**Hand-over after the visit: bench analyzer for sulfur, nitrogen and chlorine**

The customer equips refinery and petrochemical laboratories. They want a modular analyzer with an autosampler that burns small doses of liquid and measures trace sulfur, nitrogen and chlorine in the gas. Their users' test methods prescribe ultraviolet fluorescence for sulfur, chemiluminescence for nitrogen and microcoulometric titration for chlorine. Few laboratories start with all three, so orders differ. Two fitters carry everything in and set it up.

What they need:

- 200 complete systems a year.
- A full system on a bench 1,400 mm wide and 600 mm deep, with a shelf 1,100 mm above it. Vacuum pump and computer stand elsewhere.
- No unit over 40 kg.
- One 230 V, 16 A circuit for the system. Argon and oxygen arrive at 3 bar in 3 mm tube.
- Combustion at up to 1,000 °C. No water may condense between the combustion and the drying of the gas.
- Night runs of at least 40 samples. The vials are 16.5 mm across and 55 mm tall, with septum caps. Doses go up to 200 µl, set in steps of 0.1 µl or finer.
- Laboratory staff change the syringe and the injection septum themselves, without tools. What they touch then should stay below 70 °C.
- A spill of 120 ml of titration liquid and drying acid stays inside.
- Opening a door cuts any high voltage or furnace heat behind it. Opening the guard over the needle stops the sampler's drives.
- People lean on open doors: allow 50 N at the free edge.

The room is at 15 to 30 °C, with solvent and acid vapour about. This is a premium product: users compare results and service first, and price after that.

# The design

**What the brief demands in numbers**

The sampler must reach 40 vials, some wash liquid and one hot inlet with the same needle. The furnace needs about 1.2 kW. The worst door load is 50 N on the widest door: 50 N × 238 mm from edge to pivot = 12 N m at its stop.

**1. Five units in a row**

One housing for everything would weigh about 108 kg, against 40 kg allowed, and every order would carry all three detectors. I take a furnace cabinet 500 mm wide, three detector cabinets of 220 mm and a separate sampler. With 10 mm gaps the row is 500 + 3 × 230 = 1,190 mm wide.

**2. A standing tube with the sampler on the roof**

A lying tube takes its needle from the side. Tube (410 mm), sampler (465 mm) and detectors (690 mm) then need 1,565 mm, and the bench has 1,400. With the tube upright the sampler stands on the furnace, and the top is at 500 + 14 + 424 = 938 mm.

**3. The rack moves out of the inlet's way**

With a fixed rack, the inlet must lie beside it. The rack ends 305 mm from the sampler's left side, and half the inlet's 56 mm opening comes next, so the tower would reach 305 + 28 + 52 = 385 mm. The 120 mm keypad beside it would end at 505 mm, past the 500 mm roof. So the tower moves only left and right, and the rack runs back 115 mm into a tunnel and uncovers the inlet. The rack has 50 sample places at 19 mm pitch and three wash vials.

**4. The needle is centred on the inlet itself**

If feet or roof screws placed the sampler, all the sheet-metal tolerances would lie between needle and septum. Instead, a turned ring of 44.2 mm bore under the deck slips over the 44 mm inlet head. The deck shifts 2 mm each way on it and is tightened from above. A funnel 9 mm wide catches the needle.

**5. Four driven axes**

- **Tower, left and right:** a NEMA 17 stepper on a 20-tooth belt pulley gives 0.2 N m / 6.35 mm = 31 N. A tower of about 4 kg (estimate) at 3 m/s² needs 12 N plus friction. The needle stands 140 mm ahead of two 12 mm rails, 49 mm apart. The lift drive's 180 N peak puts 180 × 140 / 49 = 514 N on each block, which is rated for kilonewtons.
- **Rack:** the same drive on two 9 mm rails. About 2 kg (estimate) at 3 m/s² needs 6 N.
- **Needle lift:** a belt could let the carriage of about 9 N (estimate) fall at power loss, since it pulls with 9 × 6.35 = 57 N mm. A screw of 4 mm lead cuts this to 9 × 4 / 2π = 5.7 N mm, which friction and detent should hold. The drive is rated at 60 N; the vial spring takes up to 9.4 N of it.
- **Plunger:** the 2.3 mm syringe bore holds 4.15 µl per mm, so 200 µl takes 48 of the 60 mm stroke. A screw of 2 mm lead moves 0.01 mm per full step, or 0.042 µl.

A sprung foot holds each vial down as the needle leaves it. The tower's 14-core flat cable rolls onto a shelf at about 23 mm radius. Leads to the syringe carriage hang in loops for its 125 mm stroke.

**6. Heat in the tube, and little outside it**

Four fibre half-shells of 115 V and 300 W form two zones, each with two shells in series on 230 V: 2.6 A a zone. They sit in two folded stainless casings, and the front one swings open for the tube. A slotted screen stands 8.5 mm off it. The inlet head sits on an aluminium bracket, which a blower cools. Fingers turn the septum cap by a phenolic knob; only the rim of its funnel is bare metal.

**7. Wet gas must stay hot until it is dried**

A bare glass outlet would collect water at its joint. A split aluminium block at 130 °C encloses the joint and carries the selector valve. Heated lines lead on to a membrane dryer for sulfur and nitrogen, or to an acid dryer for chlorine, whose inlet is not heated yet.

**8. Dark, cold and wet detectors**

The optical chambers are milled aluminium, anodised black. In the sulfur unit, lamp and photomultiplier stand at right angles. The nitrogen multiplier is held at 5 °C over a 45 °C chamber. An acetal spool parts them: its 30/18 mm waist, 8 mm long, passes about 0.3 × 452 × 10⁻⁶ × 40 / 0.008 = 0.7 W. Each spool flange has its own screws, so no metal crosses.

Titration cell and acid dryer stand over a seamless polypropylene tray. Below the tops of its bosses it is 8.1 mm deep and holds about 150 ml.

**9. Doors that people lean on**

Pivot and stop pins are 10 mm apart, so 12 N m puts 1,200 N on each. With the load at the far face of the door's lid, 2.5 mm from the plate, the 5.9 mm pin bends at 1,200 × 2.5 / 20.2 = 149 MPa, below the 205 MPa yield of stainless 304. A 2 mm angle stiffens the furnace frame's narrow top band.

A coded switch on the furnace door drops the heater contactor, and a relay on the furnace board that feeds the outlet block and the heated lines. Door switches cut the high-voltage supplies of the sulfur and nitrogen units, which also sit behind a screwed guard. A switch under the tower's cover disables all four motor drivers.

**Making 200 a year**

- Chassis, panels and brackets: laser-cut and folded steel, stainless or aluminium, mostly 1.5 mm. Press tools would not pay at this number. Thin sheet gets clinch nuts.
- Guides' plates, most syringe parts and the chambers: aluminium 6061, milled or laser-cut from plate and drilled.
- Round housings, inlet head, cell lid: turned.
- Drip tray and smoked tower cover: thermoformed, one simple tool each.
- Belt grips and cable clamps: PA12 powder printing.
- Bought: rails, steppers, belts, heaters, quartz, optics, valves, flow controllers, supplies.

**Assembly and service**

1. Weld each chassis and fit its feet; the detectors also get their supply and board now.
2. Build the furnace on its own wall and lower it in; add blower, board, gas controls and supply.
3. Build the optics on their benches and hang them in; fit tray, stirrer and cell.
4. Screw the guard before the outlet block, hang the doors, then close sides and roofs.
5. Build the sampler from its deck: rails, tray and belts, then housing, tower and covers.
6. Set it on the inlet head, lower the needle into the cap and tighten two of the ring's three screws. The third lies under the tray and is tightened once the tray has come forward.

For a new tube, the outlet block's guard comes off; the cradle then drops 10 mm in its slots and draws the neck out of the head. The syringe comes out to the front after finger screws are eased.

**Check against the brief**

- Bench and shelf: met without the rack guard, which has 162 mm left above the tower. 1,190 mm wide, 938 mm high, 430 mm deep and about 475 mm with the gas line behind.
- Unit under 40 kg: to be tested; the furnace is estimated at 35 kg.
- 16 A circuit: met. 2,880 W / 230 V = 12.5 A.
- Gas at 3 bar in 3 mm tube: to be tested. Valves and flow controllers are specified for 5 bar.
- 1,000 °C: to be tested; the heaters are rated 1,100 °C.
- No condensation: to be tested up to the ends of the heated lines, and missed at the acid dryer. Its check valve, bulb and dip tube are bare, so water can condense there before it meets the acid. They need a heated sleeve that still lets the bottle be lifted out.
- Samples, dose and step: met with 50 places, 200 µl and 0.042 µl.
- Changes without tools: met for the syringe. To be tested for the septum. Left in the head, it would lie 6.5 mm deep in a 16 mm bore, where two fingers hardly fit. So the cap holds it in an undercut recess and brings it out, and a nick lets a fingernail behind it. The test must show that it comes out every time. The cap's steel stem comes out hot, so the test must also show how long it cools before fingers may pull the septum off.
- Touch below 70 °C: to be tested, and the weakest point. Estimates for the knob run from 55 to 100 °C; until it is measured, staff should let the inlet cool. Blower and bracket must grow until knob and rim stay below 70 °C at full heat; that measurement sets their size. The blower's bracket already ends 1 mm under the roof, so their room must be checked too.
- 120 ml spill: to be tested. The tray holds about 150 ml. The acid dryer's stand reaches 12.5 mm past its rear edge, and acid could run off there. So an apron is welded behind the stand: it slopes forward under it and ends 8 mm inside the tray's rear edge. Its left corner ends only 1.5 mm inside the tray's rounded one, over the wall, so the test must show that no acid runs off there; if any does, the apron must reach further forward.
- Cut-offs: met for high voltage, drives and the heat behind the furnace door. Missed behind the chlorine door, where the line to the acid dryer stays at 120 °C. A switch on that door must drop the furnace's relay too, and a cover must keep hands off the line while it cools. How the switch's lead reaches the furnace, and how the cover leaves room to lift the acid dryer out, has to be worked out. With the contactor alone, the outlet block and the heated lines would stay at 120 to 130 °C when the furnace door opens. The relay cuts their 1.7 + 1.5 = 3.2 A too, and samples then wait for reheating. While they cool, a folded stainless guard covers both block and lines from the front and most of the left; how warm it gets itself is to be tested. Its left wing leaves 28 mm open under the casing, where the oxygen arm passes, and 38 mm over the floor. Fingers can reach in there, so both gaps must be closed; how this leaves room for the arm has to be worked out.
- 50 N on a door: the pins bear it at 149 MPa; how far frame and door give is to be tested. Pushed sideways at its open door's top corner, a detector cabinet tips unless it weighs about 50 × 423 / 97 = 218 N. Each must be weighed, and tied to its neighbour if it is lighter.
- Room at 15 to 30 °C with vapours: to be tested. The cooler must hold 5 °C in a 30 °C room, and the steel rails must be changed for stainless ones if acid vapour rusts them.
- Trace results: to be tested on all three detectors with samples of known content.
- Cost: not costed.

One hazard and one trade-off remain. The tower's path over rack and inlet is open: its belt can push with 50 N, and the lift can drive the needle into a hand with up to 180 N. A guard must close it off, with a switch that stops the drives; its room under the shelf has to be worked out. The titration current is limited to 2.6 mA, so a sample with 500 µg of chlorine takes almost nine minutes.

**Open points**

- Not yet in the model that follows: rack guard, larger inlet cooling, closed gaps at the block guard's left wing, heating at the acid dryer's inlet, and the chlorine door's switch and line cover.
- All of them hold up its release.

design.py (build123d, millimetres) builds the pieces and their assembly, and ends with product, the parts list, where each made piece names the folder of its shop programs. Its other words: bodies: what moves as one, the first standing still; joins: how the copies of a body hold; joints: a tree, each at 0 in the pose drawn; stops: copies that meet at the end of a range; couples: gears, screws, belts and cables; followers: pushed along until they touch; springs: their two ends; cables: drawn only; order: each copy with the way it comes from, and how far; show: about six seconds of the product at work; yearly: how many are made in a year; spec: the ratings, loads, sizes and flows of such a product; drives: what moves each axis; tools: tool points with their payload. Part 1 of 6:

FILE: design.py
"""Sulfur, nitrogen and chlorine analyzer: three detector cabinets, a vertical furnace and a syringe autosampler on its roof."""

from collections import namedtuple
from contextlib import contextmanager
from math import atan2, cos, degrees, hypot, radians, sin, sqrt, tan

from build123d import *


Row = namedtuple("Row", "points way")  # a row of screws: where the heads bear, and the way they are driven
LEFT, RIGHT, FRONT, BACK, DOWN, UP = (-1, 0, 0), (1, 0, 0), (0, -1, 0), (0, 1, 0), (0, 0, -1), (0, 0, 1)
M3, M4, M5 = 3, 4, 5
CLEAR_M25, CLEAR_M3, CLEAR_M4, CLEAR_M5 = 2.9, 3.4, 4.5, 5.5
CLINCH_HOLE = {M3: 4.2, M5: 6.4}  # for self-clinching nuts
PITCH = {2.5: 0.45, M3: 0.5, M4: 0.7, M5: 0.8}
COUNTERBORE_D, COUNTERBORE_H = 6, 3.3  # for M3 cap screws
STANDOFF_D, STANDOFF_H, BOARD_T = 4.2, 10, 1.6
DOWEL_D, DOWEL_L, DOWEL_HOLE, DOWEL_SLIP, FITTING_L = 3, 12, 2.97, 3.02, 10


def facing(at, way, x=None):
    """The place at a point whose z points along way."""
    return Location(Plane(origin=at, z_dir=way, x_dir=x or (BACK if abs(way[0]) > 0.9 else RIGHT)))


def grid(across, along, x=0, y=0):
    """The corners of a hole pattern about x, y."""
    return sorted({(x + i * across / 2, y + j * along / 2) for i in (-1, 1) for j in (-1, 1)})


def plug_row(names, y, pitch):
    """Where the plugs stand on a board."""
    return {name: (pitch * (k - (len(names) - 1) / 2), y) for k, name in enumerate(names)}


def spot(place, x=0, y=0, z=0):
    """A point of a placed piece."""
    return (place * Pos(x, y, z)).position


def row_on(place, holes, height, sense=-1):
    """The screws in the holes of a placed piece, their heads at height: driven down its z, or up it."""
    return Row([spot(place, x, y, height) for x, y in holes], spot(place, z=sense) - spot(place))


def placed(place, row):
    return Row([spot(place, *p) for p in row.points], spot(place, *row.way) - spot(place))


# Cabinets. Each is drawn from its front left corner on the bench.
HEIGHT, FOOT_H = 500, 18
DET_W, DET_D, FUR_W, FUR_D, CABINET_GAP = 220, 375, 500, 430, 10
SHEET, SKIN, STRAP, PLATE = 1.5, 1.5, 2, 3  # chassis and fronts; roofs and sides; the furnace's wall and small straps; hinge plates and brackets
RELIEF = 2 * SHEET + 0.5  # a flange ends this far from a corner
FLOOR_Z, FRAME_TOP = FOOT_H + SHEET, HEIGHT - 2 * SKIN
FRAME_Y, LAP, FLOOR_RIM = 33, 22, 16
ROOF_SEAM, SIDE_SCREW_Y, SIDE_SCREW_BACK, SIDE_SCREW_Z, ROOF_SCREW_Z, ROOF_SCREW_Y = 480, 46, 9, (188, 465), 490, 351
ROOF_SPLIT, SEAM_GAP = 290, 0.6  # the furnace's roof is two panels, which meet over the partition
SPLIT_SCREWS = [Row([(ROOF_SPLIT + dx, y, HEIGHT) for y in (120, 300)], DOWN) for dx in (-9, 9)]  # under the sampler
ROOF_HOLE, ROOF_PITCH, ROOF_FIELD = 3.8, 8, ((98, 267), (50, 179))  # the roof is perforated over the furnace
FOOT_IN, FOOT_Y = 22, 52
DET_FOOT_D, FUR_FOOT_D, SAMPLER_FOOT_D, FOOT_WEB = 21, 27, 25, 6
BEVEL, DOOR_DEPTH, DOOR_LID, RETURN_W = 10, 29.5, 28, 18
DOOR_Z, DET_DOOR_TOP, FUR_DOOR_TOP, HEADER_Z, FUR_DOOR_W = FOOT_H + 1, 423, 496, 427.5, 248
PIVOT, PIVOT_D, PIVOT_PLAY, DOOR_SWING, DOOR_STOP_R = (10, 13), 6, 0.2, 110, 10  # 50 N on an open door's corner puts 1200 N on the two pins of that end
DOOR_STOP = (PIVOT[0] + DOOR_STOP_R, PIVOT[1])
DOOR_EARTH, FLOOR_EARTH = Pos(60, 16, DOOR_Z), Pos(15, 100, FOOT_H) * Rot(0, 0, -90)  # the studs of a door's bonding lead
HINGE_SCREW_X, HINGE_PLAY = (46, 80), 0.5
SILL_SCREWS = Row([(x, 43, FOOT_H - PLATE) for x in HINGE_SCREW_X], UP)
DET_OPENING, FUR_OPENING = (20, 42, 388), (16, 56, 477)  # left edge, sill and top
BEAM_X, BEAM_W = (9, 266), 20  # the angle behind the furnace frame's top band
DET_CATCH, DET_SWITCH, FUR_CATCH, FUR_SWITCH = ((x, FRAME_Y, z) for x, z in ((185, 402), (158, 402), (190, 45), (216, 45)))
SWITCH_HOLE = 12.2
BLUE_X, RIB_X, PANEL_X, PANEL_TOP = 250, 277, 293, 499
HEADER_SCREWS = Row([(x, FRAME_Y + SHEET, z) for x in (11, DET_W - 11) for z in (445, 482)], FRONT)
PANEL_SCREWS = Row([(x, FRAME_Y + SHEET, z) for x in (PANEL_X + 11, FUR_W - 11) for z in (70, 450)], FRONT)
BLUE_SCREWS = Row([(BLUE_X - 10, FRAME_Y - SHEET, z) for z in (44, 491)], BACK)  # behind the door
LABEL_W, LABEL_H, LABEL_Z, FILM = 172, 44, 463, 0.5
DET_LABEL_X, FUR_LABEL_X, BUTTON_DX, LAMP_DX, BUTTON_HOLE, LAMP_HOLE, LAMP_HEAD = DET_W / 2, 392, -65, -33, 22.3, 3.2, 4
BADGE_X, BADGE_W, BADGE_H = 182, 97, 30
AMBER_W, AMBER_H, AMBER_Z, PANE_T = 172, 273, 237.5, 3
MESH_W, MESH_H, MESH_X, MESH_Z, MESH_T, MESH_RIM = 214, 259, FUR_DOOR_W / 2, 297.5, 0.8, 4
MESH_HOLE, MESH_PITCH, MESH_COUNT = 4, (5.4, 4.6), (39, 56)

# Equipment of all cabinets
SUPPLY_SIZE, SUPPLY_HOLES = (159, 97, 30), grid(78, 0)
FAN_HOLES, FAN_T = {80: grid(71.5, 71.5), 120: grid(105, 105)}, 25  # the standard hole squares
INLET_CUT, INLET_HOLES, DSUB_CUT, DSUB_HOLES = (28, 48), grid(40, 0), (19.5, 11.4), grid(25, 0)  # IEC 60320 C14; D-sub 9
GROMMET_HOLE, GROMMET_BORE, BUSH_HOLE, UNION_HOLE = 25, 19, 13, 10.2
VENT_W, VENT_PITCH = 8, 14
TAB = 2  # the flange by which a bought unit is screwed on

# Inside the detectors
BULKHEAD_Y = 200
DET_SUPPLY = Pos(110, 285, FLOOR_Z)
STAY_Z, STAY_IN = (405, 445), 5
DET_FAN, DET_INLET, DET_PORT, DET_GAS, DET_OUTLET, DET_VENT = (facing((x, DET_D, z), BACK) for x, z in ((110, 420), (50, 100), (110, 150), (180, 200), (180, 110), (180, 150)))
DET_EARTH = facing((90, DET_D, 75), FRONT)
BULKHEAD_GROMMETS = [facing((x, BULKHEAD_Y, z), FRONT) for x, z in ((60, 455), (190, 128), (190, 70))]
CONTROL_BOARD_SIZE, CONTROL_BOARD_HOLES = (130, 90), grid(122, 82) + grid(0, 82)
DET_PLUGS = (plug_row(("cooler", "fan", "signal", "bias", "lamp", "button"), 32, 17) | plug_row(("supply", "source", "heater", "reference", "link"), -32, 22)
             | {"thermistor": (59, 12), "door": (59, -8)})
CELL_PLUGS = plug_row(("fan", "lamp", "button"), 32, 17) | plug_row(("supply", "stirrer", "link"), -32, 44) | {"sensing": (59, 12), "generator": (59, -12)}
DET_BOARD = facing((110, BULKHEAD_Y + STANDOFF_H, 320), BACK, LEFT)
WELL, WELL_HOLES, SCRUBBER_HOLES = Pos(110, 120, FLOOR_Z), grid(120, 80), grid(130, 0)  # behind the door: takes the stirrer, or the ozone scrubber
GUARD_Z, GUARD_LAP = 108, 3
GUARD_SCREWS = [Row([(x, FRAME_Y - SHEET, DET_CATCH[2]) for x in (104, 132)], BACK), Row([(x, BULKHEAD_Y - SHEET, GUARD_Z - 11) for x in (60, 160)], BACK)]
BENCH_T, BENCH_X, BENCH_Z = 10, (20, 200), (150, 420)
BENCH_Y = BULKHEAD_Y - BENCH_T
BENCH_SCREWS = Row([(x, BENCH_Y, z) for x, z in ((28, 160), (192, 160), (28, 383), (140, 383))], BACK)
CHAMBER_W, CHAMBER_D, CHAMBER_H, REACTOR_H = 70, 64, 64, 44
CHAMBER = Pos(115, BENCH_Y - CHAMBER_D / 2, 237)  # the middle of the top face
CHAMBER_HOLES = [(-25, -36), (25, -36)]
CHAMBER_SCREWS = Row([spot(CHAMBER, x, CHAMBER_D / 2 + BENCH_T - COUNTERBORE_H, z) for x, z in CHAMBER_HOLES], FRONT)
BEAM_D, OPTIC_D, PORT_D, PORT_DEPTH, SEAL_H, LENS_T, FILTER_T = 18, 25, 25.4, 15, 1.6, 5, 3
SEAL_RING_D, SEAL_RING_H = 20.8, 1.4
PORT_HOLES, FLANGE_D, FLANGE_T, BARREL_D, BARREL_BORE = grid(34, 34), 56, 5, 40, 30
TOP_PORT, LAMP_PORT, TRAP_PORT = Pos(), facing((-CHAMBER_W / 2, 0, -CHAMBER_H / 2), LEFT), facing((CHAMBER_W / 2, 0, -CHAMBER_H / 2), RIGHT)
PMT_L, LAMP_L, TRAP_L, DIODE_D, GRUB_BACK = 130, 50, 30, 8, 6
SPACER_T, SPACER_WAIST_D, SPACER_WAIST_Z, SPACER_TURN, SPACER_ACCESS = 20, 30, (FLANGE_T, 13), 45, 5.8
CHAMBER_GAS = [facing((x, -CHAMBER_D / 2, -CHAMBER_H / 2), FRONT) for x in (-10, 10)]
REACTOR_GAS = [facing((0, -CHAMBER_D / 2, -22), FRONT), facing((-CHAMBER_W / 2, 0, -22), LEFT), facing((CHAMBER_W / 2, 0, -22), RIGHT)]
CARTRIDGE, CARTRIDGE_D, CARTRIDGE_L = facing((16, -CHAMBER_D / 2, -35), FRONT), 6, 30
COLD_W, COLD_BACK, COLD_H, COLD_Z, COOLER_HOLES, COOLER_BASE = 56, 23, 40, 70, grid(48, 0), 10
SINK_W, SINK_TOP, COOLER_BUSH_H = 80, 40, 3
THERMISTOR, THERMISTOR_D, THERMISTOR_L = (-22, -20), 3, 10
JACKET_W, JACKET_D, JACKET_T, JACKET_GRIP = 76, 63, 10, 1.2
SOCKET_SEAL_Z, SEAL_GROOVE = 13, 2.6
HV_UNIT, LONG_UNIT, OZONE_COIL = (facing((x, BENCH_Y, z), FRONT) for x, z in ((58, 385), (175, 325), (50, 290)))
HV_HOLES, LONG_HOLES, COIL_HOLES = grid(0, 56), grid(0, 150), grid(0, 76)
STAND_W, STAND_H, STAND_L, STIR_DROP, STIR_MOTOR_HOLES, HOLDER_HOLES = 100, 66, 100, 22, grid(17, 0), grid(72, 0)
DRIP_SIZE, DRIP_WALL, DRIP_CORNER, DRIP_DRAFT, DRIP_BOSS_D, DRIP_POST_D, DRIP_POST_H = (170, 132, 14), 1.6, 14, 8, (28, 18), 10, 10
STIRRER = WELL * Pos(0, 0, DRIP_POST_H + STAND_H)  # the middle of the stand's top
CELL_D, CELL_H, CELL_WALL, LID_T, ELECTRODE_D, MAGNET_R = 60, 90, 2, 10, 8, 9
ELECTRODE_R, CELL_VENT = 13, (0, 21)
ELECTRODES = [(i * ELECTRODE_R, j * ELECTRODE_R) for i, j in ((-1, -1), (1, 1), (1, -1), (-1, 1))]  # sensor, reference, anode, cathode: the pairs lie crosswise, so the current makes no voltage between the first two
PLUG_H, GLAND_D, GLAND_H, GLAND_LEAD, GLAND_ANGLE, STEM_HEAD = 9, 10.5, 3, 1, 20, 26
STUB_D, STUB_L, UNION_GRIP, UNION_L = 6, 14, 10, 26  # the glass ends, and the unions that join them to the 3 mm lines
BOTTLE_D, BOTTLE_H, BOTTLE_WALL, BULB_D, BULB_Z, BOTTLE_TOP, BOTTLE_ARM = 30, 120, 1.5, 36, (145, 173), 198, (33, 110)  # the acid dryer; its outlet's reach and height
DRYER_STAND_W, DRYER_STAND_Z = 40, (110, 180)
ACID_DRYER = Pos(51, 166, DRYER_STAND_Z[0] + SHEET)  # over the drip tray, left of the cell
DRYER_STAND_SCREWS = Row([(ACID_DRYER.position.X, BULKHEAD_Y - 2 * SHEET, sum(DRYER_STAND_Z) / 2 + dz) for dz in (-12, 12)], BACK)

# Furnace. Its own pieces are drawn about the tube's axis.
TUBE_X, TUBE_Y = 170, 130
TUBE = Pos(TUBE_X, TUBE_Y)
CASING_HALF, CASING_CORNER, CASING_H, CASING_Z, CASING_GAP = 55, 28, 318, 315, 0.5
ZONE_H = CASING_H / 2 - SHEET
ZONES = (-ZONE_H / 2, ZONE_H / 2)
HEATER_BORE, THROAT_BORE, THROAT_H, HEATER_TONGUE = 44, 35, 12, (36, 4)  # each shell's outer end closes in on the tube; its tongue's place and size
HOT_TOP = CASING_Z + ZONE_H - THROAT_H
CLIP_W, CLIP_REACH, CLIP_Y = 16, 42, CASING_HALF - 1
LEAD_Y, LEAD_Z, LEAD_HOLE = 14, (-45, 45), 10
LEAD_CLAMP_Z, LEAD_CLAMP_EYE, LEAD_CLAMP_HOLES, LEAD_CLAMP_T = (-28, 28), 10, [(7.5, 0)], 2.5
SCREEN_HALF, SCREEN_GAP, SCREEN_TOP = 42, 10, 98  # the heat screen stands off the casing's front; its heights are from the casing's middle
SCREEN_SLOT, SCREEN_SLOT_X, SCREEN_SLOT_Z, SCREEN_SLOT_PITCH = (28, 3), 24, (-144, 76), 10
SCREEN_BRACKET_Z, SCREEN_BRACKET_H, SCREEN_BRACKET_X, SCREEN_BRACKET_FOOT, SCREEN_BRACKET_HOLES = (-96, -22), 54, (-45, -28), 13, (-20, 20)
SCREEN_TAB_Z, SCREEN_TAB = (-130, 45), (22, 14)
LEAF_Y, LEAF_T, LEAF_HOLES, CASING_HINGE_Z, CASING_HINGE_X, FURNACE_SWING = 17, 2, (-12, 12), (-130, 130), CASING_HALF + 6, 90
WALL_GAP, WALL_FLANGE, WALL_SCREW_IN = 6, 21, 13  # the casing stands off the wall on ceramic spacers
WALL_Y, WALL_X, WALL_TOP, PARTITION_X = TUBE_Y + CASING_HALF + WALL_GAP, 40, 481, 270
CASING_MOUNTS = grid(40, 260)
CASING_SCREWS = Row([(TUBE_X + x, WALL_Y + STRAP, CASING_Z + z) for x, z in CASING_MOUNTS], FRONT)
WALL_FOOT_SCREWS = Row([(x, WALL_Y + WALL_SCREW_IN, FLOOR_Z + STRAP) for x in (65, 215)], DOWN)
WALL_SIDE_SCREWS = Row([(PARTITION_X - STRAP, WALL_Y + WALL_SCREW_IN, z) for z in (80, 280, 460)], RIGHT)
NECK_D, NECK_SEAT, NECK_PLAY, TUBE_D, CRADLE_Z, CRADLE_DROP, CLAMP_Z = 12, 6.5, 2.5, 34, 116, 10, 488
BALL_Z, OUTLET_Z, OUTLET_REACH, OXYGEN_Z, OXYGEN_REACH = CRADLE_Z - 28, 70, 24, 140, 45
CRADLE_HALF, CRADLE_SCREWS = 40, Row([(TUBE_X + x, WALL_Y - PLATE, CRADLE_Z - 24) for x in (-33, 33)], BACK)
OVEN_HALF, OVEN_Z, OVEN_REACH, OVEN_T, OVEN_LID_T = 26, (54, CRADLE_Z - PLATE), 90, 26, 15  # the heated block round the tube's outlet, which carries the selector valve
OVEN_ROOM, OVEN_CHANNEL, OVEN_CORNER = 12, 7.5, 4.5  # half the room of the ball joint, and of the union
OVEN_CARTRIDGE = facing((20, 19, OVEN_Z[0]), DOWN)
SELECTOR_SIZE, SELECTOR_HOLES, SELECTOR_PORT, SELECTOR_COIL, NIPPLE = (38, 2 * OVEN_ROOM, 2 * OVEN_ROOM), grid(30, 0, y=-8), 9, (20, 32), 6
SELECTOR_SEAT = OVEN_REACH - SELECTOR_SIZE[0]
SELECTOR, SELECTOR_TOP = facing((OVEN_REACH - SELECTOR_SIZE[0] / 2, OVEN_ROOM, OUTLET_Z), FRONT), OUTLET_Z + OVEN_ROOM + NIPPLE
OVEN_SCREWS, OVEN_LID_SCREWS = Row([(x, 20, CRADLE_Z) for x in (-20, 20)], DOWN), Row([(-19, -OVEN_LID_T, OUTLET_Z), (19, -OVEN_LID_T, 100)], BACK)
OVEN_GRUB, SELECTOR_SCREWS = Row([(OVEN_CARTRIDGE.position.X, OVEN_T, OUTLET_Z)], FRONT), row_on(SELECTOR, SELECTOR_HOLES, SELECTOR_SIZE[2])
LAGGING_D, LAGGING_H = 50, 39
OVEN_GUARD_X, OVEN_GUARD_Y, OVEN_GUARD_Z = (118, FUR_DOOR_W - 2), (62, 184), (58, 150)  # its lip and its left wing reach back to these two y; the front casing swings over it
OVEN_GUARD_SCREWS = Row([(x, FRAME_Y - SHEET, FUR_CATCH[2]) for x in (132, 166)], BACK)
SHIELD_SCREWS = Row([(TUBE_X + x, WALL_Y + STRAP + PLATE, CLAMP_Z - 18) for x in (-40, 40)], FRONT)
HEAD_HOLES, HEAD_D, HEAD_H, HEAD_THREAD, HEAD_COUNTERBORE, SEPTUM_Z, SEPTUM_D, SEPTUM_T, SEPTUM_POCKET = grid(32, 0), 44, 20, 16, 5, 10.5, 11, 3, 0.5
CAP_D, CAP_TOP, CAP_BORE, FUNNEL_D, FUNNEL_ANGLE, KNOB_D, KNOB_SKIRT = 14, 27, 2, 9, 60, 24, (42, 1.5)
BLOWER_D, BLOWER_T, BLOWER_HOLES = 50, 15, [(-20, 20), (20, -20)]
BLOWER = facing((68, 147, 472), FRONT)  # its jet runs over the casing's lid, and over and under the head's bracket
BLOWER_SCREWS = Row([(WALL_X - SHEET, WALL_Y + WALL_SCREW_IN, z) for z in (452, 472)], RIGHT)
ARGON_PORT = facing((0, HEAD_D / 2, 5), BACK)
PROBE_D, PROBE_X, PROBE_PAST = 2, 18.7, 9  # a probe passes the tube on a chord of the hot bore, and lies 10 diameters deep in it
PROBES, PROBE_HOLES = [facing((TUBE_X + x, WALL_Y + STRAP, CASING_Z + z), BACK) for x, z in zip((PROBE_X, -PROBE_X), ZONES)], grid(24, 0)
LEAD_X, TRANSFER_X, TRANSFER_Z = TUBE_X - 85, TUBE_X + SELECTOR.position.X - SELECTOR_PORT, 140  # where the heaters' leads pass the wall; where the line to the acid dryer rises and passes it
TERMINALS, TERMINAL_HOLES, TERMINAL_POLES = [facing((LEAD_X, WALL_Y + STRAP, z), BACK, UP) for z in (230, 400)], grid(48, 0), (-12, 0, 12)  # live, link, neutral
WALL_GROMMETS = [facing((x, WALL_Y, z), FRONT) for x, z in ((TRANSFER_X, 104), (LEAD_X, CASING_Z), (TRANSFER_X, TRANSFER_Z))]
WALL_CLAMPS, WALL_EARTH = [facing((LEAD_X, WALL_Y, CASING_Z + z), FRONT) for z in LEAD_CLAMP_Z], facing((TUBE_X - 40, WALL_Y, CASING_Z), BACK, LEFT)
RIGHT_BAY = lambda y, z: facing((PARTITION_X + SHEET, y, z), RIGHT)
LEFT_BAY = lambda y, z: facing((PARTITION_X, y, z), LEFT, FRONT)
FUR_BOARD, FUR_BOARD_SIZE, FUR_BOARD_HOLES = facing((PARTITION_X + STANDOFF_H, 136, 385), RIGHT), (160, 90), grid(152, 82) + grid(0, 82)
FUR_PLUGS = (plug_row(("button", "lamp", "door", "fan", "bay fan", "line", "valve 1", "valve 2", "valve 3", "valve 4"), 32, 14)
             | plug_row(("relay 1", "relay 2", "probe 1", "probe 2", "pressure", "contactor", "limiter", "link", "supply"), -32, 15)
             | {f"flow {k + 1}": (74, 15 - 15 * k) for k in range(3)} | {"blower": (-74, 15), "outlet": (-74, 0)})
RELAYS, RELAY_HOLES = [RIGHT_BAY(y, 255) for y in (80, 168)], grid(0, 84)
CONTACTOR, LIMITER, SWITCHGEAR_HOLES = RIGHT_BAY(250, 130), RIGHT_BAY(320, 130), grid(0, 84)
FLOW_CONTROLLERS, FLOW_HOLES = [RIGHT_BAY(270, z) for z in (440, 395, 350)], grid(90, 0)  # inner tube, outer tube, ozone tube
VALVES, VALVE_HOLES, VALVE_OUTLET, PORT_H = [RIGHT_BAY(355, z) for z in (440, 372)], grid(0, 40), 10, 17  # argon, oxygen
CHANGE_OVER, RELIEF_VALVE, PRESSURE_SENSOR = RIGHT_BAY(375, 300), LEFT_BAY(290, 200), LEFT_BAY(370, 200)
DRYER_X, DRYER_Y = 254, 145  # the membrane dryer stands over the selector
DRYER, DRYER_HOLES, DRYER_D, DRYER_L, PURGE_PORTS = LEFT_BAY(DRYER_Y, 240), grid(0, 200), 20, 176, (-70, 70)
GAS_FILTER, GAS_FILTER_HOLES = LEFT_BAY(72, 105), grid(0, 66)
PARTITION_GROMMETS = [RIGHT_BAY(228, 474), RIGHT_BAY(235, 250), RIGHT_BAY(310, 290), RIGHT_BAY(110, 470)]
FUR_SUPPLY = Pos(405, 300, FLOOR_Z)
FUR_FAN, BAY_FAN, FUR_INLET, FUR_PORT, FUR_GAS = (facing((x, FUR_D, z), BACK) for x, z in ((135, 380), (420, 420), (450, 100), (400, 170), (50, 200)))
FUR_EARTH = facing((405, FUR_D, 75), FRONT)
GAS_INLETS, FUR_VENTS = [facing((310, FUR_D, z), BACK) for z in (440, 372)], [facing((x, FUR_D, 120), BACK) for x in (150, 190)]  # the vents: dryer purge, relief valve

SAMPLER_FOOT_H = 14
SAMPLER = Pos(30, 30, HEIGHT + SAMPLER_FOOT_H)
SAMPLER_W, SAMPLER_D, DECK_T, DECK_RIM, DECK_LIP, FRAME_T = 465, 320, 2, 16, 7, 3
SAMPLER_FEET = [(18, 18), (40, 290), (424, 18), (424, 290)]  # the rear ones stand behind the X frame, clear of the Y motor's bracket
DECK_HOLE, SPILL_RIM = 56, 3
INLET_HOLE = Pos(TUBE_X - SAMPLER.position.X, TUBE_Y - SAMPLER.position.Y)
RING_D, RING_H, RING_RECESS, RING_PLAY, RING_SCREW_R, RING_FLOAT, RING_WASHER = 88, 11, (64, 6), 0.2, 39, 2, (12, 1)  # the ring under the deck that centres the sampler on the inlet head
RING_HOLES = [(RING_SCREW_R * cos(radians(a)), RING_SCREW_R * sin(radians(a))) for a in (0, 120, 240)]
MEMBER_W, BASE_H, BOX_X, CONSOLE_X, HOUSING_Y, HOUSING_H, TUNNEL_H = 29, 68, 320, 345, 215, 178, 78
CONSOLE_Y, CONSOLE_SLOPE = 131, 65
CONSOLE_L = (HOUSING_H - BASE_H) / sin(radians(CONSOLE_SLOPE))
KEYPAD = Pos((CONSOLE_X + SAMPLER_W) / 2, CONSOLE_Y, BASE_H) * Rot(CONSOLE_SLOPE, 0, 0) * Pos(0, 60)  # the middle of the sloped face
KEYPAD_W, KEY_D, KEY_BOARD_SIZE, KEY_BOARD_HOLES, KEY_BOARD_DROP = 106, 15, (106, 100), grid(98, 92), 8
DARK_KEYS = [(-25.5, 5.5), (-8.5, 5.5), (8.5, 5.5), (-8.5, -23.5), (-26, -40), (-8.5, -40), (9, -40)]
WHITE_KEYS, KEY_LAMPS = [(26.5, -10), (26.5, -40)], [(-16, 19), (19, 19)]
DISPLAY_W, DISPLAY_H, DISPLAY_V = 82, 15, 39
SAMPLER_LABEL_W, SAMPLER_LABEL_H, SAMPLER_LABEL_Z = 116, 39, 37
COVER_SCREW_Z = 9
MEMBER_SCREWS = Row([(0, y, COVER_SCREW_Z) for y in (14, 199)], RIGHT)
BOX_SCREWS = Row([(SAMPLER_W, y, COVER_SCREW_Z) for y in (14, 199)], LEFT)
BOX_FOOT, BOX_FOOT_SCREW = (16, 24), Row([(BOX_X + 9, 14, 0)], UP)  # the tab at the foot of its left wall
HOUSING_SCREWS = [Row([(x, y, COVER_SCREW_Z) for y in (238, 309)], way) for x, way in ((0, RIGHT), (SAMPLER_W, LEFT))]
BACK_SCREWS = Row([(x, SAMPLER_D, z) for x in (40, 425) for z in (COVER_SCREW_Z, HOUSING_H - 9)], FRONT)
SAMPLER_SUPPLY = Pos(392, 112, DECK_T) * Rot(0, 0, 90)
SAMPLER_INLET, SAMPLER_PORT = facing((400, SAMPLER_D, 60), BACK), facing((SAMPLER_W - SHEET, 280, 28), RIGHT, UP)
SAMPLER_EARTH = facing((355, SAMPLER_D, 45), FRONT)

# Guides and drives
Guide = namedtuple("Guide", "rail_w rail_h pitch grip block_w block_l lift height holes depth")
MGN12 = Guide(12, 8, 25, 3.5, 27, 45, 3, 13, grid(20, 20), 3.5)  # MGN12H profile rail
MGN9 = Guide(9, 6.5, 20, 3, 20, 40, 2, 10, grid(16, 15), 3)  # MGN9H profile rail
NEMA17_W, NEMA17_L, NEMA17_HOLES, NEMA11_W, NEMA11_L, NEMA11_HOLES, PILOT_D = 42, 40, grid(31, 31), 28, 32, grid(23, 23), 22
PULLEY_PITCH_D, BELT_W, BELT_T, BELT_OUT, BELT_LEAD = 12.7, 6, 0.7, 9.5, 40  # GT2, 20 teeth; a belt is drawn as its back, without the teeth
TOOTH_W, TOOTH_H, TOOTH_PITCH = 1.2, 0.75, 2
GRIP_HOLES, GRIP_T, GRIP_RISE, BELT_TENSION = grid(14, 0), 10, 6, 2
BUFFER_D, BUFFER_H, SENSOR_HOLES, SENSOR_BASE = 8, 9.5, grid(19, 0), 2.5
X_RANGE, Y_RANGE, Z_RANGE, PLUNGER_RANGE, FOOT_RANGE = (-221, 4), (-5, 115), (-125, 0), (0, 60), (0, 50)
Z_LEAD, PLUNGER_LEAD = 4, 2

# X axis
NEEDLE_X, NEEDLE_Y = 281, INLET_HOLE.position.Y
X_FRAME_Y, X_RAIL_Z, X_SLOT_H, X_SLOT_X, X_FRAME_TOP = 240, (98, 147), 12, (18, 338), 164
X_BELT_Z, X_IDLER_X, X_MOTOR_X = sum(X_RAIL_Z) / 2, 18, 345
X_CARRIAGE_W, X_CARRIAGE_T, X_CARRIAGE_Z, TONGUE_H, X_FLAG = 64, 6, (82, 166), 8, (28, 86)
X_CARRIAGE_Y = X_FRAME_Y - MGN12.height
X_BLOCKS = [facing((NEEDLE_X, X_FRAME_Y, z), FRONT) for z in X_RAIL_Z]
X_MOTOR, X_IDLER = (facing((x, X_FRAME_Y + FRAME_T, X_BELT_Z), FRONT) for x in (X_MOTOR_X, X_IDLER_X))
X_GRIP = facing((NEEDLE_X, X_CARRIAGE_Y, X_BELT_Z + PULLEY_PITCH_D / 2 - GRIP_RISE), BACK, LEFT)
X_SENSOR = facing((NEEDLE_X + X_FLAG[0] + 3.5, X_FRAME_Y, X_FLAG[1]), FRONT, UP)
X_FRAME_SCREWS = Row([(x, X_FRAME_Y + 18, DECK_T + FRAME_T) for x in (80, 180, 290, 385)], DOWN)
RIBBON_W, RIBBON_T, RIBBON_DX = 17.8, 1.3, -8  # the tower's flat cable, 14 cores at 1.27; its place beside the needle's line
LOOP_X, LOOP_Y, SHELF_X, SHELF_Z = NEEDLE_X + RIBBON_DX, 270, (135, 300), 120  # where it rises in front of the carriage, and where it rolls
CHANNEL_W, CHANNEL_R, CHANNEL_Z = 24, 3, X_RAIL_Z[1]  # it passes the slot in a channel of the upper tongue
CLAMP_W, CLAMP_L, CLAMP_T, CLAMP_HOLES, CLAMP_GROOVE = 34, 8, 3.2, grid(26, 0), (RIBBON_W + 0.5, RIBBON_T - 0.1)
ARM_TOP, ARM_END, RISER_Y = X_CARRIAGE_Z[1] + STRAP, LOOP_X + 21, X_CARRIAGE_Y - X_CARRIAGE_T - 1
ARM_CLAMP, SHELF_CLAMP = facing((ARM_END - 6, LOOP_Y, ARM_TOP), UP, BACK), facing((SHELF_X[0] + 10, LOOP_Y, SHELF_Z + SHEET), UP, BACK)
CABLE_ARM_SCREWS = Row([(LOOP_X + dx, X_CARRIAGE_Y - X_CARRIAGE_T / 2, ARM_TOP + CLAMP_T) for dx, _ in CLAMP_HOLES], DOWN)
SHELF_SCREWS = Row([(x, X_FRAME_Y + FRAME_T + SHEET, SHELF_Z + 12) for x in (160, 275)], FRONT)
DRIVER_BOARD_SIZE, DRIVER_BOARD_HOLES = (170, 70), grid(162, 62) + grid(0, 62)
DRIVER_PLUGS = plug_row(("x motor", "tower", "y motor"), 22, 56) | plug_row(("supply", "keys", "link", "x sensor", "y sensor"), -22, 30)
X_FRAME_WINDOW, KEY_PLUG = (365, 45), (0, -8)
DRIVER_BOARD = facing((185, X_FRAME_Y + STANDOFF_H, 52), BACK, LEFT)

# Y axis and rack
TRAY_X, TRAY_Y, TRAY_T, Y_RAIL_X, Y_BLOCK_Y, EAR_Y, EAR_W, Y_BRACKET_X = (45, 310), (6, 122), 6, (58, 290), 62, 54, 24, 20.5
TRAY_Z = DECK_T + MGN9.height
TRAY_TOP = TRAY_Z + TRAY_T
Y_BLOCKS = [facing((x, Y_BLOCK_Y, DECK_T), UP, BACK) for x in Y_RAIL_X]
Y_GRIP = facing((Y_BRACKET_X, EAR_Y, TRAY_Z + TRAY_T / 2), LEFT, FRONT)
Y_BELT_Z, Y_IDLER_Y, Y_MOTOR_Y = TRAY_Z + TRAY_T / 2 + GRIP_RISE + PULLEY_PITCH_D / 2, 22, 291
Y_MOTOR, Y_IDLER = (facing((Y_BRACKET_X + FRAME_T, y, Y_BELT_Z), LEFT) for y in (Y_MOTOR_Y, Y_IDLER_Y))
Y_MOTOR_FOOT = Row([(10.5, Y_MOTOR_Y + dy, DECK_T + FRAME_T) for dy in (-16, 16)], DOWN)
Y_IDLER_FOOT = Row([(Y_BRACKET_X + 14, Y_IDLER_Y + dy, DECK_T + FRAME_T) for dy in (-6, 6)], DOWN)
Y_SENSOR = Pos(200, Y_BLOCK_Y, DECK_T)
RACK_X, RACK_Y, RACK_H, RACK_T = (51, 305), (8, 120), 38, 1.2
VIAL_PITCH, VIAL_X, VIAL_COLUMNS, VIAL_ROWS, LOADED_COLUMNS, VIAL_D, RINSE_D, RINSE_PITCH, VIAL_H, VIAL_CAP_H, CAP_RIBS = 19, 81, 10, 5, 8, 16.5, 27, 34, 55, 12, 20
VIALS = [(VIAL_X + i * VIAL_PITCH, NEEDLE_Y - j * VIAL_PITCH) for i in range(VIAL_COLUMNS) for j in range(VIAL_ROWS)]
RINSE_VIALS = [(NEEDLE_X, NEEDLE_Y - j * RINSE_PITCH) for j in range(3)]
RACK_PINS = [(62, 30), (299, 83)]

# Tower. Its pieces are drawn about the needle's line, at the sampler's heights.
TOWER = Pos(NEEDLE_X, NEEDLE_Y)
TOWER_HALF, TOWER_BOTTOM, TOWER_TOP, TOWER_STEP, SEAM_Y, NOTCH_Y, TOWER_BACK = 52, 90, 424, 182, 32, 106, 170
SPINE_Y, SPINE_T, Z_BLOCK_Z, CARRIAGE_T, CARRIAGE_HALF, CARRIAGE_Z, HEAD_T = 89, 6, 290, 8, 38, (202, 338), 5
CARRIAGE_Y = SPINE_Y - MGN12.height - CARRIAGE_T
SHELL_SCREWS = [Row([(s * TOWER_HALF, SPINE_Y + SPINE_T / 2, z) for z in (150, 324)], (-s, 0, 0)) for s in (-1, 1)]
TOWER_TAB, TOWER_TAB_SCREW = (12.5, 12), Row([(7.5 - TOWER_HALF, SPINE_Y + SPINE_T / 2, TOWER_BOTTOM)], UP)  # the left wall's tab under the spine
TONGUE_SCREWS = Row([(x, SPINE_Y, z) for x in (-26, 26) for z in X_RAIL_Z], BACK)
Z_BLOCK = facing((0, SPINE_Y, Z_BLOCK_Z), FRONT, UP)
SCREW_X, Z_SCREW_Y, Z_MOTOR_Z, Z_SCREW_L, NUT_ARM_Z, NUT_ARM_W = 23, 123, 375, 180, (322, 332), 24
Z_MOTOR, Z_NUT = facing((SCREW_X, Z_SCREW_Y, Z_MOTOR_Z), DOWN), Pos(SCREW_X, Z_SCREW_Y, NUT_ARM_Z[1])
Z_NUT_HOLES, PLUNGER_NUT_HOLES, NUT_FLANGE_T = grid(0, 16), grid(15, 0), 3.5
Z_BRACKET_SCREWS = Row([(SCREW_X + dx, SPINE_Y + SPINE_T + FRAME_T, 353) for dx in (-15, 15)], FRONT)
NUT_ARM_SCREWS = Row([(SCREW_X + dx, CARRIAGE_Y, sum(NUT_ARM_Z) / 2) for dx in (-6, 6)], BACK)
Z_SENSOR = facing((-27, SPINE_Y, Z_BLOCK_Z), FRONT)
JUNCTION, JUNCTION_HOLES, SPINE_CABLE_HOLE = facing((RIBBON_DX, SPINE_Y + SPINE_T, 235), BACK), grid(0, 44), (-40, 340)
SPINE_CLAMP = facing((RIBBON_DX, SPINE_Y + SPINE_T, 187), BACK)
PLUNGER_Z, PLUNGER_SCREW_Y, PLUNGER_SCREW_L, SLIDER_T, SLIDER_H, ARM_H = 249, 53, 106, 13.5, 24, 10
PLUNGER_BLOCK, PLUNGER_SENSOR = facing((0, CARRIAGE_Y, PLUNGER_Z), FRONT, UP), facing((-24, CARRIAGE_Y, PLUNGER_Z), FRONT)
PLUNGER_MOTOR, PLUNGER_NUT = facing((SCREW_X, PLUNGER_SCREW_Y, CARRIAGE_Z[1] + HEAD_T), DOWN), Pos(SCREW_X, PLUNGER_SCREW_Y, PLUNGER_Z + SLIDER_H / 2)
HEAD_SCREWS = Row([(x, CARRIAGE_Y + CARRIAGE_T / 2, CARRIAGE_Z[1] + HEAD_T) for x in (-12, 8)], DOWN)
SYRINGE_D, SYRINGE_Z, SYRINGE_FLANGE, NEEDLE_L, BUTTON_H = 8, (132, 216), (14, 2), 51, 6
HOLDER_HALF, HOLDER_Y, HOLDER_BOTTOM, HOLDER_TOP = 18, (5, 20), 135, SYRINGE_Z[1] - SYRINGE_FLANGE[1] - 0.1
POCKET_X, POCKET_Y, POCKET_Z = 2, 11, (146, CARRIAGE_Z[0])  # behind the holder's left half, for the foot's rods, collar and spring
HOLDER_Z = 209
HOLDER_SCREWS = Row([(x, CARRIAGE_Y + CARRIAGE_T - COUNTERBORE_H, HOLDER_Z) for x in (-7, 7)], FRONT)
HOLDER_DOWELS = Row([(x, CARRIAGE_Y + CARRIAGE_T - 1, HOLDER_Z) for x in (-14, 14)], FRONT)  # they keep the needle in line with the Z rail
DOWEL_SLOT_L, DOWEL_DEPTH = 4, 7  # in the holder's arm the left dowel has a hole and the right one a slot
BED_SCREWS = Row([(x, HOLDER_Y[0] + COUNTERBORE_H, HOLDER_Z - 1) for x in (-5, 5)], BACK)  # under the clamp blocks
JAW_X, JAW_W, JAW_FACE, JAW_KNOB_Z, JAW_RECESS, JAW_RECESS_Z = 11, 13.9, -5, 187, (6, 14, 3), 173  # the two clamp blocks
JAW_KNOBS = Row([(x, JAW_FACE, JAW_KNOB_Z) for x in (-JAW_X, JAW_X)], BACK)
LATCH_HALF, LATCH_Z, LATCH_SCREW_Z, LATCH_PAD, LATCH_KNOB = 19, (147, 165), 159, (7, 14, 1.2), (14, 5, 6)  # the knob's diameter, height and lobes
LATCH_SCREWS = [Row([(x, JAW_FACE - STRAP, LATCH_SCREW_Z)], BACK) for x in (-JAW_X, JAW_X)]
FORK_SCREWS = Row([(0, y, SYRINGE_Z[1] + STRAP) for y in (26, 36)], DOWN)
BUTTON_SCREW = Row([(SYRINGE_D / 2 + 6, 0, PLUNGER_Z - ARM_H / 2 + BUTTON_H / 2)], LEFT)
FOOT_Z, FOOT_T, FOOT_RECESS, ROD_D, LONG_ROD, SHORT_ROD, LONG_ROD_L, SHORT_ROD_L, COLLAR_H = 80, 5, (SYRINGE_D + 0.5, 3.2), 3, (-12, 15), (-4, 15), 242, 66, 5
SPRING_D, SPRING_WIRE, SPRING_FREE, SPRING_COILS, SPRING_TOP = 4.8, 0.6, 215, 160, 316  # 4.7 to 9.4 N, which strips a vial off the needle
SPRING_L = SPRING_TOP - POCKET_Z[0] - COLLAR_H
SEAT_Y, SEAT_SCREWS = 37, Row([(LONG_ROD[0], y, CARRIAGE_Z[1] + HEAD_T + STRAP) for y in (46, 56)], DOWN)  # the spring's upper seat hangs from the carriage's head
SLOT_STEP, SLOT_TOP, SLOT_RIGHT = 231, 320, 10  # the slot in the panel behind the syringe
COVER_Y, COVER_WALL, COVER_DRAFT, COVER_CROWN, COVER_CORNER, COVER_BROW = 29.3, 2.5, 3, 14, 10, 9
COVER_BELLY, COVER_BELLY_Z, COVER_SWEEP = 58, 235, 1300
SKIRT_Z, SKIRT_NOSE, SKIRT_CORNER, SKIRT_SIDE = (113, 120, 130), 6, 8, 2  # under a sloped shoulder the front steps back, and then the sides step in
COVER_AXIS, COVER_SWING, COVER_HINGE_Z, COVER_HINGE_HOLES, KNUCKLE_H, KNUCKLE_END = (46.5, 24.3), 100, (141, 380), [(-15, -10), (-15, 10)], 22, 8
HINGE_WALL = Pos(TOWER_HALF - COVER_WALL, COVER_Y) * Rot(0, 0, -COVER_DRAFT)  # the inner face of the cover's right wall, from its edge
HINGE_BLOCK_T, HINGE_BLOCK_Y, COVER_LEAF_T, HINGE_HEEL = 7, (-28, -15), 2, 2.4
LEAF_SCREWS = Row([(-HINGE_BLOCK_T - COVER_LEAF_T, sum(HINGE_BLOCK_Y) / 2, z) for z in (-5, 5)], RIGHT)  # in the frame of that wall
COVER_CATCH_X, COVER_CATCH_Z, COVER_STANDOFF, STRIKE_T, CATCH_BLOCK = -41, (149, 392), 7, 1, (12, 24)  # a catch block's depth and height
COVER_SWITCH_Z, COVER_SWITCH_D = COVER_CATCH_Z[1] - CATCH_BLOCK[1] / 2, 8  # the upper block presses it
STRIKE = facing((COVER_CATCH_X, SEAM_Y - COVER_STANDOFF - STRIKE_T, 0), BACK)


# Features. Each works on the piece that is being built.
ACROSS = {"x": (Plane.YZ, RIGHT), "y": (Plane.XZ, BACK), "z": (Plane.XY, UP)}
CUT = Mode.SUBTRACT


def prism(axis, sketch, start, end, mode=Mode.ADD, at=Pos()):
    """Extrudes a sketch along an axis; the sketch has the other two coordinates in their order."""
    plane, way = ACROSS[axis]
    faces = at * Pos(Vector(way) * start) * plane.location * sketch
    extrude(faces.faces(), amount=end - start, dir=spot(at, *way) - spot(at), mode=mode)


def outline(corners):
    """A sketch through corners (u, v), or (u, v, radius) where one is rounded."""
    with BuildSketch(mode=Mode.PRIVATE) as sketch:
        Polygon(*[c[:2] for c in corners], align=None)
        for u, v, radius in (c for c in corners if len(c) == 3):
            fillet(sketch.vertices().sort_by_distance((u, v, 0))[0], radius)
    return sketch.sketch


def pads(centres, width, height, radius=0):
    """A sketch of rectangles; a radius of half the narrow side makes them slots."""
    with BuildSketch(mode=Mode.PRIVATE) as sketch:
        with Locations(*centres):
            if 2 * radius >= min(width, height):
                SlotOverall(max(width, height), min(width, height), rotation=90 * (height > width))
            elif radius:
                RectangleRounded(width, height, radius)
            else:
                Rectangle(width, height)
    return sketch.sketch


def pad(u0, u1, v0, v1, radius=0):
    return pads([((u0 + u1) / 2, (v0 + v1) / 2)], u1 - u0, v1 - v0, radius)


def discs(centres, d):
    with BuildSketch(mode=Mode.PRIVATE) as sketch:
        with Locations(*centres):
            Circle(d / 2)
    return sketch.sketch


def block(x0, x1, y0, y1, z0, z1, mode=Mode.ADD):
    with Locations((x0, y0, z0)):
        Box(x1 - x0, y1 - y0, z1 - z0, align=Align.MIN, mode=mode)


def post(d, z0, z1, centres=((0, 0),), mode=Mode.ADD):
    prism("z", discs(centres, d), z0, z1, mode)


def spin(profile, mode=Mode.ADD):
    """Revolves a profile of (radius, z) about z."""
    revolve((Plane.XZ * outline(profile)).faces(), Axis.Z, mode=mode)


def fold(axis, line, t, start, end, at=Pos()):
    """Sheet of thickness t along a line, on the inner side of its first bend. All bends have an inner radius of t."""
    points = [Vector(p) for p in line]
    ways = [(b - a).normalized() for a, b in zip(points, points[1:])]
    turns = [1 if a.cross(b).Z > 0 else -1 for a, b in zip(ways, ways[1:])]
    sides = [Vector(-w.Y, w.X) * turns[0] for w in ways]
    near, far = [line[0]], [points[0] + sides[0] * t]
    far = [(far[0].X, far[0].Y)]
    for point, a, b, turn in zip(points[1:], sides, sides[1:], turns):
        other = point + (a + b) * (t / (1 + a.dot(b)))
        near.append((point.X, point.Y, 2 * t if turn == turns[0] else t))
        far.append((other.X, other.Y, t if turn == turns[0] else 2 * t))
    last = points[-1] + sides[-1] * t
    prism(axis, outline([*near, line[-1], (last.X, last.Y), *far[::-1]]), start, end, at=at)

def drill(row, d, depth=8, start=0):
    """Holes along a row of screws, from start to depth under their heads."""
    with Locations(*[facing(Vector(p) + Vector(row.way) * start, tuple(row.way)) for p in row.points]):
        Cylinder(d / 2, depth - start, align=(Align.CENTER, Align.CENTER, Align.MIN), mode=CUT)


def tap_blind(row, d, depth):
    """Blind threads to depth under the heads; the drill goes three pitches further."""
    drill(row, d, depth)
    drill(row, round(d - PITCH[d], 1), depth + 3 * PITCH[d])


def counterbore(row, depth=10):
    drill(row, CLEAR_M3, depth)
    drill(row, COUNTERBORE_D, 0, -COUNTERBORE_H - 1)


def pierce(place, sketch, reach=3.5):
    """Cuts a sketch through the sheet on which a unit is placed."""
    prism("z", sketch, -reach, reach, CUT, place)


def tap_for(place, holes, d=M3):
    drill(row_on(place, holes, 0), d, 8)


def behind(row, depth, d=M3):
    """The self-clinching nuts of a row of screws, as (thread, place); depth: from the heads to the sheet's far face."""
    return [(d, facing(Vector(p) + Vector(row.way) * depth, tuple(row.way))) for p in row.points]


def under(places, holes, t=SHEET, d=M3):
    """The self-clinching nuts of units that stand on a sheet."""
    return [nut for place in places for nut in behind(row_on(place, holes, 0), t, d)]


def clinch_holes(name):
    for size, hole in CLINCH_HOLE.items():
        if places := [place for d, place in NUTS[name] if d == size]:
            with Locations(*places):
                Cylinder(hole / 2, 2 * PLATE + 0.2, mode=CUT)


def stud_hole(place):
    pierce(place, discs([(0, 0)], M4), 2)


def standoffs(board, holes, drop=STANDOFF_H):
    """The feet of a board's standoffs, flush with the sheet's far face."""
    return row_on(board, holes, -drop, 1)


def rail_length(guide, travel):
    return guide.block_l + travel[1] - travel[0]


def rail_holes(guide, travel):
    """A rail is screwed down at its ends and in between; its other holes are capped."""
    count = int((rail_length(guide, travel) - 10) // guide.pitch) + 1
    picks = (0, count // 2, count - 1) if count < 10 else (0, 3, count - 4, count - 1)
    return [(sum(travel) / 2 + (k - (count - 1) / 2) * guide.pitch, 0) for k in picks]


def rail_screws(place, guide, travel):
    return row_on(place, rail_holes(guide, travel), guide.grip)


def buffers(guide, travel):
    reach = guide.block_l / 2 + BUFFER_D / 2
    return [(travel[0] - reach, 0), (travel[1] + reach, 0)]


# Cabinets
def side_screws(w, d, side):
    return Row([(w * (side > 0), y, z) for y in (SIDE_SCREW_Y, d - SIDE_SCREW_BACK) for z in SIDE_SCREW_Z], (-side, 0, 0))


def roof_screws(w, d, side):
    return Row([(w * (side > 0), y, ROOF_SCREW_Z) for y in (SIDE_SCREW_Y, d - SIDE_SCREW_BACK, *[ROOF_SCREW_Y] * (w == FUR_W))], (-side, 0, 0))


def feet(w, d):
    return [(x, y) for x in (FOOT_IN, w - FOOT_IN) for y in (FOOT_Y, d - FOOT_IN)]


def lintel_screws(door_top):
    return Row([(x, FRAME_Y - PLATE, door_top - 12) for x in HINGE_SCREW_X], BACK)


def vents(u0, u1, v, length):
    """A row of air slots."""
    return pads([(u, v) for u in range(u0, u1, VENT_PITCH)], VENT_W, length, VENT_W / 2)


def floor_pan(w, d, supply):
    x0, x1, y0, y1, rim = SKIN + SHEET, w - SKIN - SHEET, FRAME_Y + SHEET, d - SHEET, FOOT_H + FLOOR_RIM
    fold("x", [(y0, rim), (y0, FOOT_H), (y1, FOOT_H), (y1, rim)], SHEET, x0 + RELIEF, x1 - RELIEF)
    fold("y", [(x0, rim), (x0, FOOT_H), (x1, FOOT_H), (x1, rim)], SHEET, y0 + RELIEF, y1 - RELIEF)
    stud_hole(FLOOR_EARTH)
    tap_for(supply, SUPPLY_HOLES, CLEAR_M3)
    prism("z", vents(54, w - 44, d - 25, 26), FOOT_H, FLOOR_Z, CUT)


def end_panel(w, y, inward):
    """A front frame or rear panel, with the flanges that sides and roof are screwed to."""
    fold("z", [(SKIN, y + inward * LAP), (SKIN, y), (w - SKIN, y), (w - SKIN, y + inward * LAP)], SHEET, FOOT_H, FRAME_TOP)


def rear_fittings(fans, inlet, port, gas, earth, unions):
    for place, size in fans:
        bars = [(0, 8 * k) for k in range(-(size // 20), size // 20 + 1)]
        for centre in bars:
            pierce(place, pads([centre], round(2 * sqrt((size / 2 - 2) ** 2 - centre[1] ** 2)), 5, 2.5))
        pierce(place, discs(FAN_HOLES[size], CLEAR_M4))
    pierce(inlet, pads([(0, 0)], *INLET_CUT, 2))
    pierce(port, pads([(0, 0)], *DSUB_CUT, 2))
    pierce(port, discs(DSUB_HOLES, CLEAR_M3))
    pierce(gas, discs([(0, 0)], GROMMET_HOLE))
    stud_hole(earth)
    for place in unions:
        pierce(place, discs([(0, 0)], UNION_HOLE))


def lidded(line, z0, z1, lids, depth, flat):
    """An upright folded wall whose face at y = 0 lies between the two x of flat, with lids folded from that face that cover its plan."""
    x0, x1, gap = flat[0] + RELIEF, flat[1] - RELIEF, SHEET + 0.2
    fold("z", line, SHEET, z0 + gap * (z0 in lids), z1 - gap * (z1 in lids))
    plan = outline([(x, min(y, depth)) for x, y in line[1:-1]] if len(line) > 6 else [(x, min(y, depth)) for x, y in line])
    for z in lids:
        inward = 1 if z == z0 else -1
        block(x0 - SHEET, x1 + SHEET, -1, 2, *sorted((z, z + inward * 4)), CUT)
        fold("x", [(0, z + inward * 8), (0, z), (depth, z)], SHEET, x0, x1)
        prism("z", plan & pad(-1000, 1000, RELIEF, depth), *sorted((z, z + inward * SHEET)))


def door(w, top):
    line = [(0, DOOR_DEPTH), (0, BEVEL), (BEVEL, 0), (w - BEVEL, 0), (w, BEVEL), (w, DOOR_DEPTH)]
    lidded(line, DOOR_Z, top, (DOOR_Z, top), DOOR_LID, (BEVEL, w - BEVEL))
    post(PIVOT_D + PIVOT_PLAY, DOOR_Z, top, [PIVOT], CUT)
    with BuildSketch(mode=Mode.PRIVATE) as track:  # the stop pins run in it, above and below
        with BuildLine(mode=Mode.PRIVATE):
            arc = CenterArc(PIVOT, DOOR_STOP_R, -4, DOOR_SWING + 4 - degrees(PIVOT_PLAY / DOOR_STOP_R))
        SlotArc(arc, PIN_D + 2 * PIVOT_PLAY)
    prism("z", track.sketch, DOOR_Z, top, CUT)
    stud_hole(DOOR_EARTH)


def button_holes(x, y0, y1, lamp=LAMP_HOLE):
    prism("y", discs([(x + BUTTON_DX, LABEL_Z)], BUTTON_HOLE), y0, y1, CUT)
    prism("y", discs([(x + LAMP_DX, LABEL_Z)], lamp), y0, y1, CUT)


def button_window(x):
    prism("y", pad(x + BUTTON_DX - 18, x + LAMP_DX + 22, LABEL_Z - 20, LABEL_Z + 20, 8), FRAME_Y, FRAME_Y + SHEET, CUT)


def roof(w, d, line, sides):
    fold("y", line, SKIN, FRAME_Y + 0.2, d)
    for side in sides:
        drill(roof_screws(w, d, side), CLEAR_M3)


def side_panel(d):
    with BuildPart() as panel:
        block(0, SKIN, FRAME_Y + 0.2, d, FOOT_H, ROOF_SEAM - 0.5)
        drill(side_screws(0, d, -1), CLEAR_M3)
    return panel.part


def make_detector_floor():
    with BuildPart() as floor:
        floor_pan(DET_W, DET_D, DET_SUPPLY)
        prism("z", vents(54, DET_W - 44, 184, 22), FOOT_H, FLOOR_Z, CUT)
        clinch_holes("Detector floor")
    return floor.part


def make_detector_frame():
    left, sill, top = DET_OPENING
    with BuildPart() as frame:
        end_panel(DET_W, FRAME_Y, 1)
        prism("y", pad(left, DET_W - left, sill, top, 6), FRAME_Y, FRAME_Y + SHEET, CUT)
        button_window(DET_LABEL_X)
        drill(HEADER_SCREWS, CLEAR_M3)
        drill(Row([DET_SWITCH], BACK), SWITCH_HOLE)
        clinch_holes("Detector frame")
    return frame.part


def make_detector_back():
    with BuildPart() as back:
        end_panel(DET_W, DET_D, -1)
        rear_fittings([(DET_FAN, 80)], DET_INLET, DET_PORT, DET_GAS, DET_EARTH, (DET_OUTLET, DET_VENT))
        clinch_holes("Detector back")
    return back.part


def make_stay():  # ties frame, bulkhead and back together
    with BuildPart() as stay:
        block(0, SHEET, FRAME_Y + STAY_IN, DET_D - STAY_IN, *STAY_Z)
    return stay.part


def make_optics_guard():  # screwed over the opening and under the bench, it shuts the high voltage off from the door
    left, _, top = DET_OPENING
    face, ears = FRAME_Y - SHEET, GUARD_SCREWS[0].points
    with BuildPart() as guard:
        fold("x", [(face, top), (face, GUARD_Z), (BULKHEAD_Y - SHEET, GUARD_Z), (BULKHEAD_Y - SHEET, GUARD_Z - 18)], SHEET, left + 2, DET_W - left - 2)
        prism("y", pad(left - GUARD_LAP, DET_W - left + GUARD_LAP, GUARD_Z + RELIEF + 1, top + GUARD_LAP, 3), face, FRAME_Y)
        prism("y", pad(ears[0][0] - 8, ears[1][0] + 8, top - 10, ears[0][2] + 7, 3), face, FRAME_Y)
        for y in (75, 150):
            prism("z", vents(40, DET_W - 36, y, 56), GUARD_Z, GUARD_Z + SHEET, CUT)
        for row in GUARD_SCREWS:
            drill(row, CLEAR_M3)
    return guard.part


def make_bulkhead():
    x0, x1 = SKIN + 2 * SHEET, DET_W - SKIN - 2 * SHEET
    with BuildPart() as wall:
        fold("x", [(BULKHEAD_Y, FRAME_TOP), (BULKHEAD_Y, FLOOR_Z), (BULKHEAD_Y + LAP, FLOOR_Z)], SHEET, x0 + RELIEF, x1 - RELIEF)
        fold("z", [(x0, BULKHEAD_Y + LAP), (x0, BULKHEAD_Y), (x1, BULKHEAD_Y), (x1, BULKHEAD_Y + LAP)], SHEET, FLOOR_Z + RELIEF + 2, FRAME_TOP)
        prism("y", vents(100, 196, 455, 50), BULKHEAD_Y, BULKHEAD_Y + SHEET, CUT)
        drill(standoffs(DET_BOARD, CONTROL_BOARD_HOLES), STANDOFF_D)
        clinch_holes("Bulkhead")
        for place in BULKHEAD_GROMMETS:
            pierce(place, discs([(0, 0)], GROMMET_HOLE))
    return wall.part


def make_detector_roof():
    with BuildPart() as cover:
        roof(DET_W, DET_D, [(0, ROOF_SEAM), (0, HEIGHT), (DET_W, HEIGHT), (DET_W, ROOF_SEAM)], (-1, 1))
    return cover.part


def make_detector_side():
    return side_panel(DET_D)


def make_detector_door():
    with BuildPart() as leaf:
        door(DET_W, DET_DOOR_TOP)
    return leaf.part


def make_window_door():
    with BuildPart() as leaf:
        door(DET_W, DET_DOOR_TOP)
        prism("y", pads([(DET_W / 2, AMBER_Z)], AMBER_W, AMBER_H, 2), 0, SHEET, CUT)
    return leaf.part


def make_amber_pane():
    with BuildPart() as pane:
        prism("y", pads([(DET_W / 2, AMBER_Z)], AMBER_W + 16, AMBER_H + 24, 4), SHEET, SHEET + PANE_T)
    return pane.part


def make_header():
    line = [(RETURN_W, FRAME_Y), (0, FRAME_Y), (0, BEVEL), (BEVEL, 0), (DET_W - BEVEL, 0), (DET_W, BEVEL), (DET_W, FRAME_Y), (DET_W - RETURN_W, FRAME_Y)]
    with BuildPart() as header:
        lidded(line, HEADER_Z, HEIGHT, (HEIGHT,), FRAME_Y - 0.3, (BEVEL, DET_W - BEVEL))
        button_holes(DET_LABEL_X, 0, SHEET)
        clinch_holes("Header")
    return header.part


def make_label():
    with BuildPart() as label:
        prism("y", pads([(0, LABEL_Z)], LABEL_W, LABEL_H, LABEL_H / 2), -FILM, 0)
        button_holes(0, -FILM, 0, LAMP_HEAD + 0.2)
    return label.part


def make_badge():
    with BuildPart() as badge:
        prism("y", pads([(BADGE_X, LABEL_Z)], BADGE_W, BADGE_H, BADGE_H / 2), -2 * FILM, 0)
    return badge.part


def make_sill_plate():
    with BuildPart() as plate:
        prism("z", outline([(2, 5, 4), (30, 5, 4), (88, 32, 4), (88, 50, 4), (39, 50, 3), (39, 36, 3), (2, 21, 4)]), FOOT_H - PLATE, FOOT_H)
        drill(SILL_SCREWS, CLEAR_M3)
        post(PIVOT_D, 0, FOOT_H, [PIVOT, DOOR_STOP], CUT)
    return plate.part
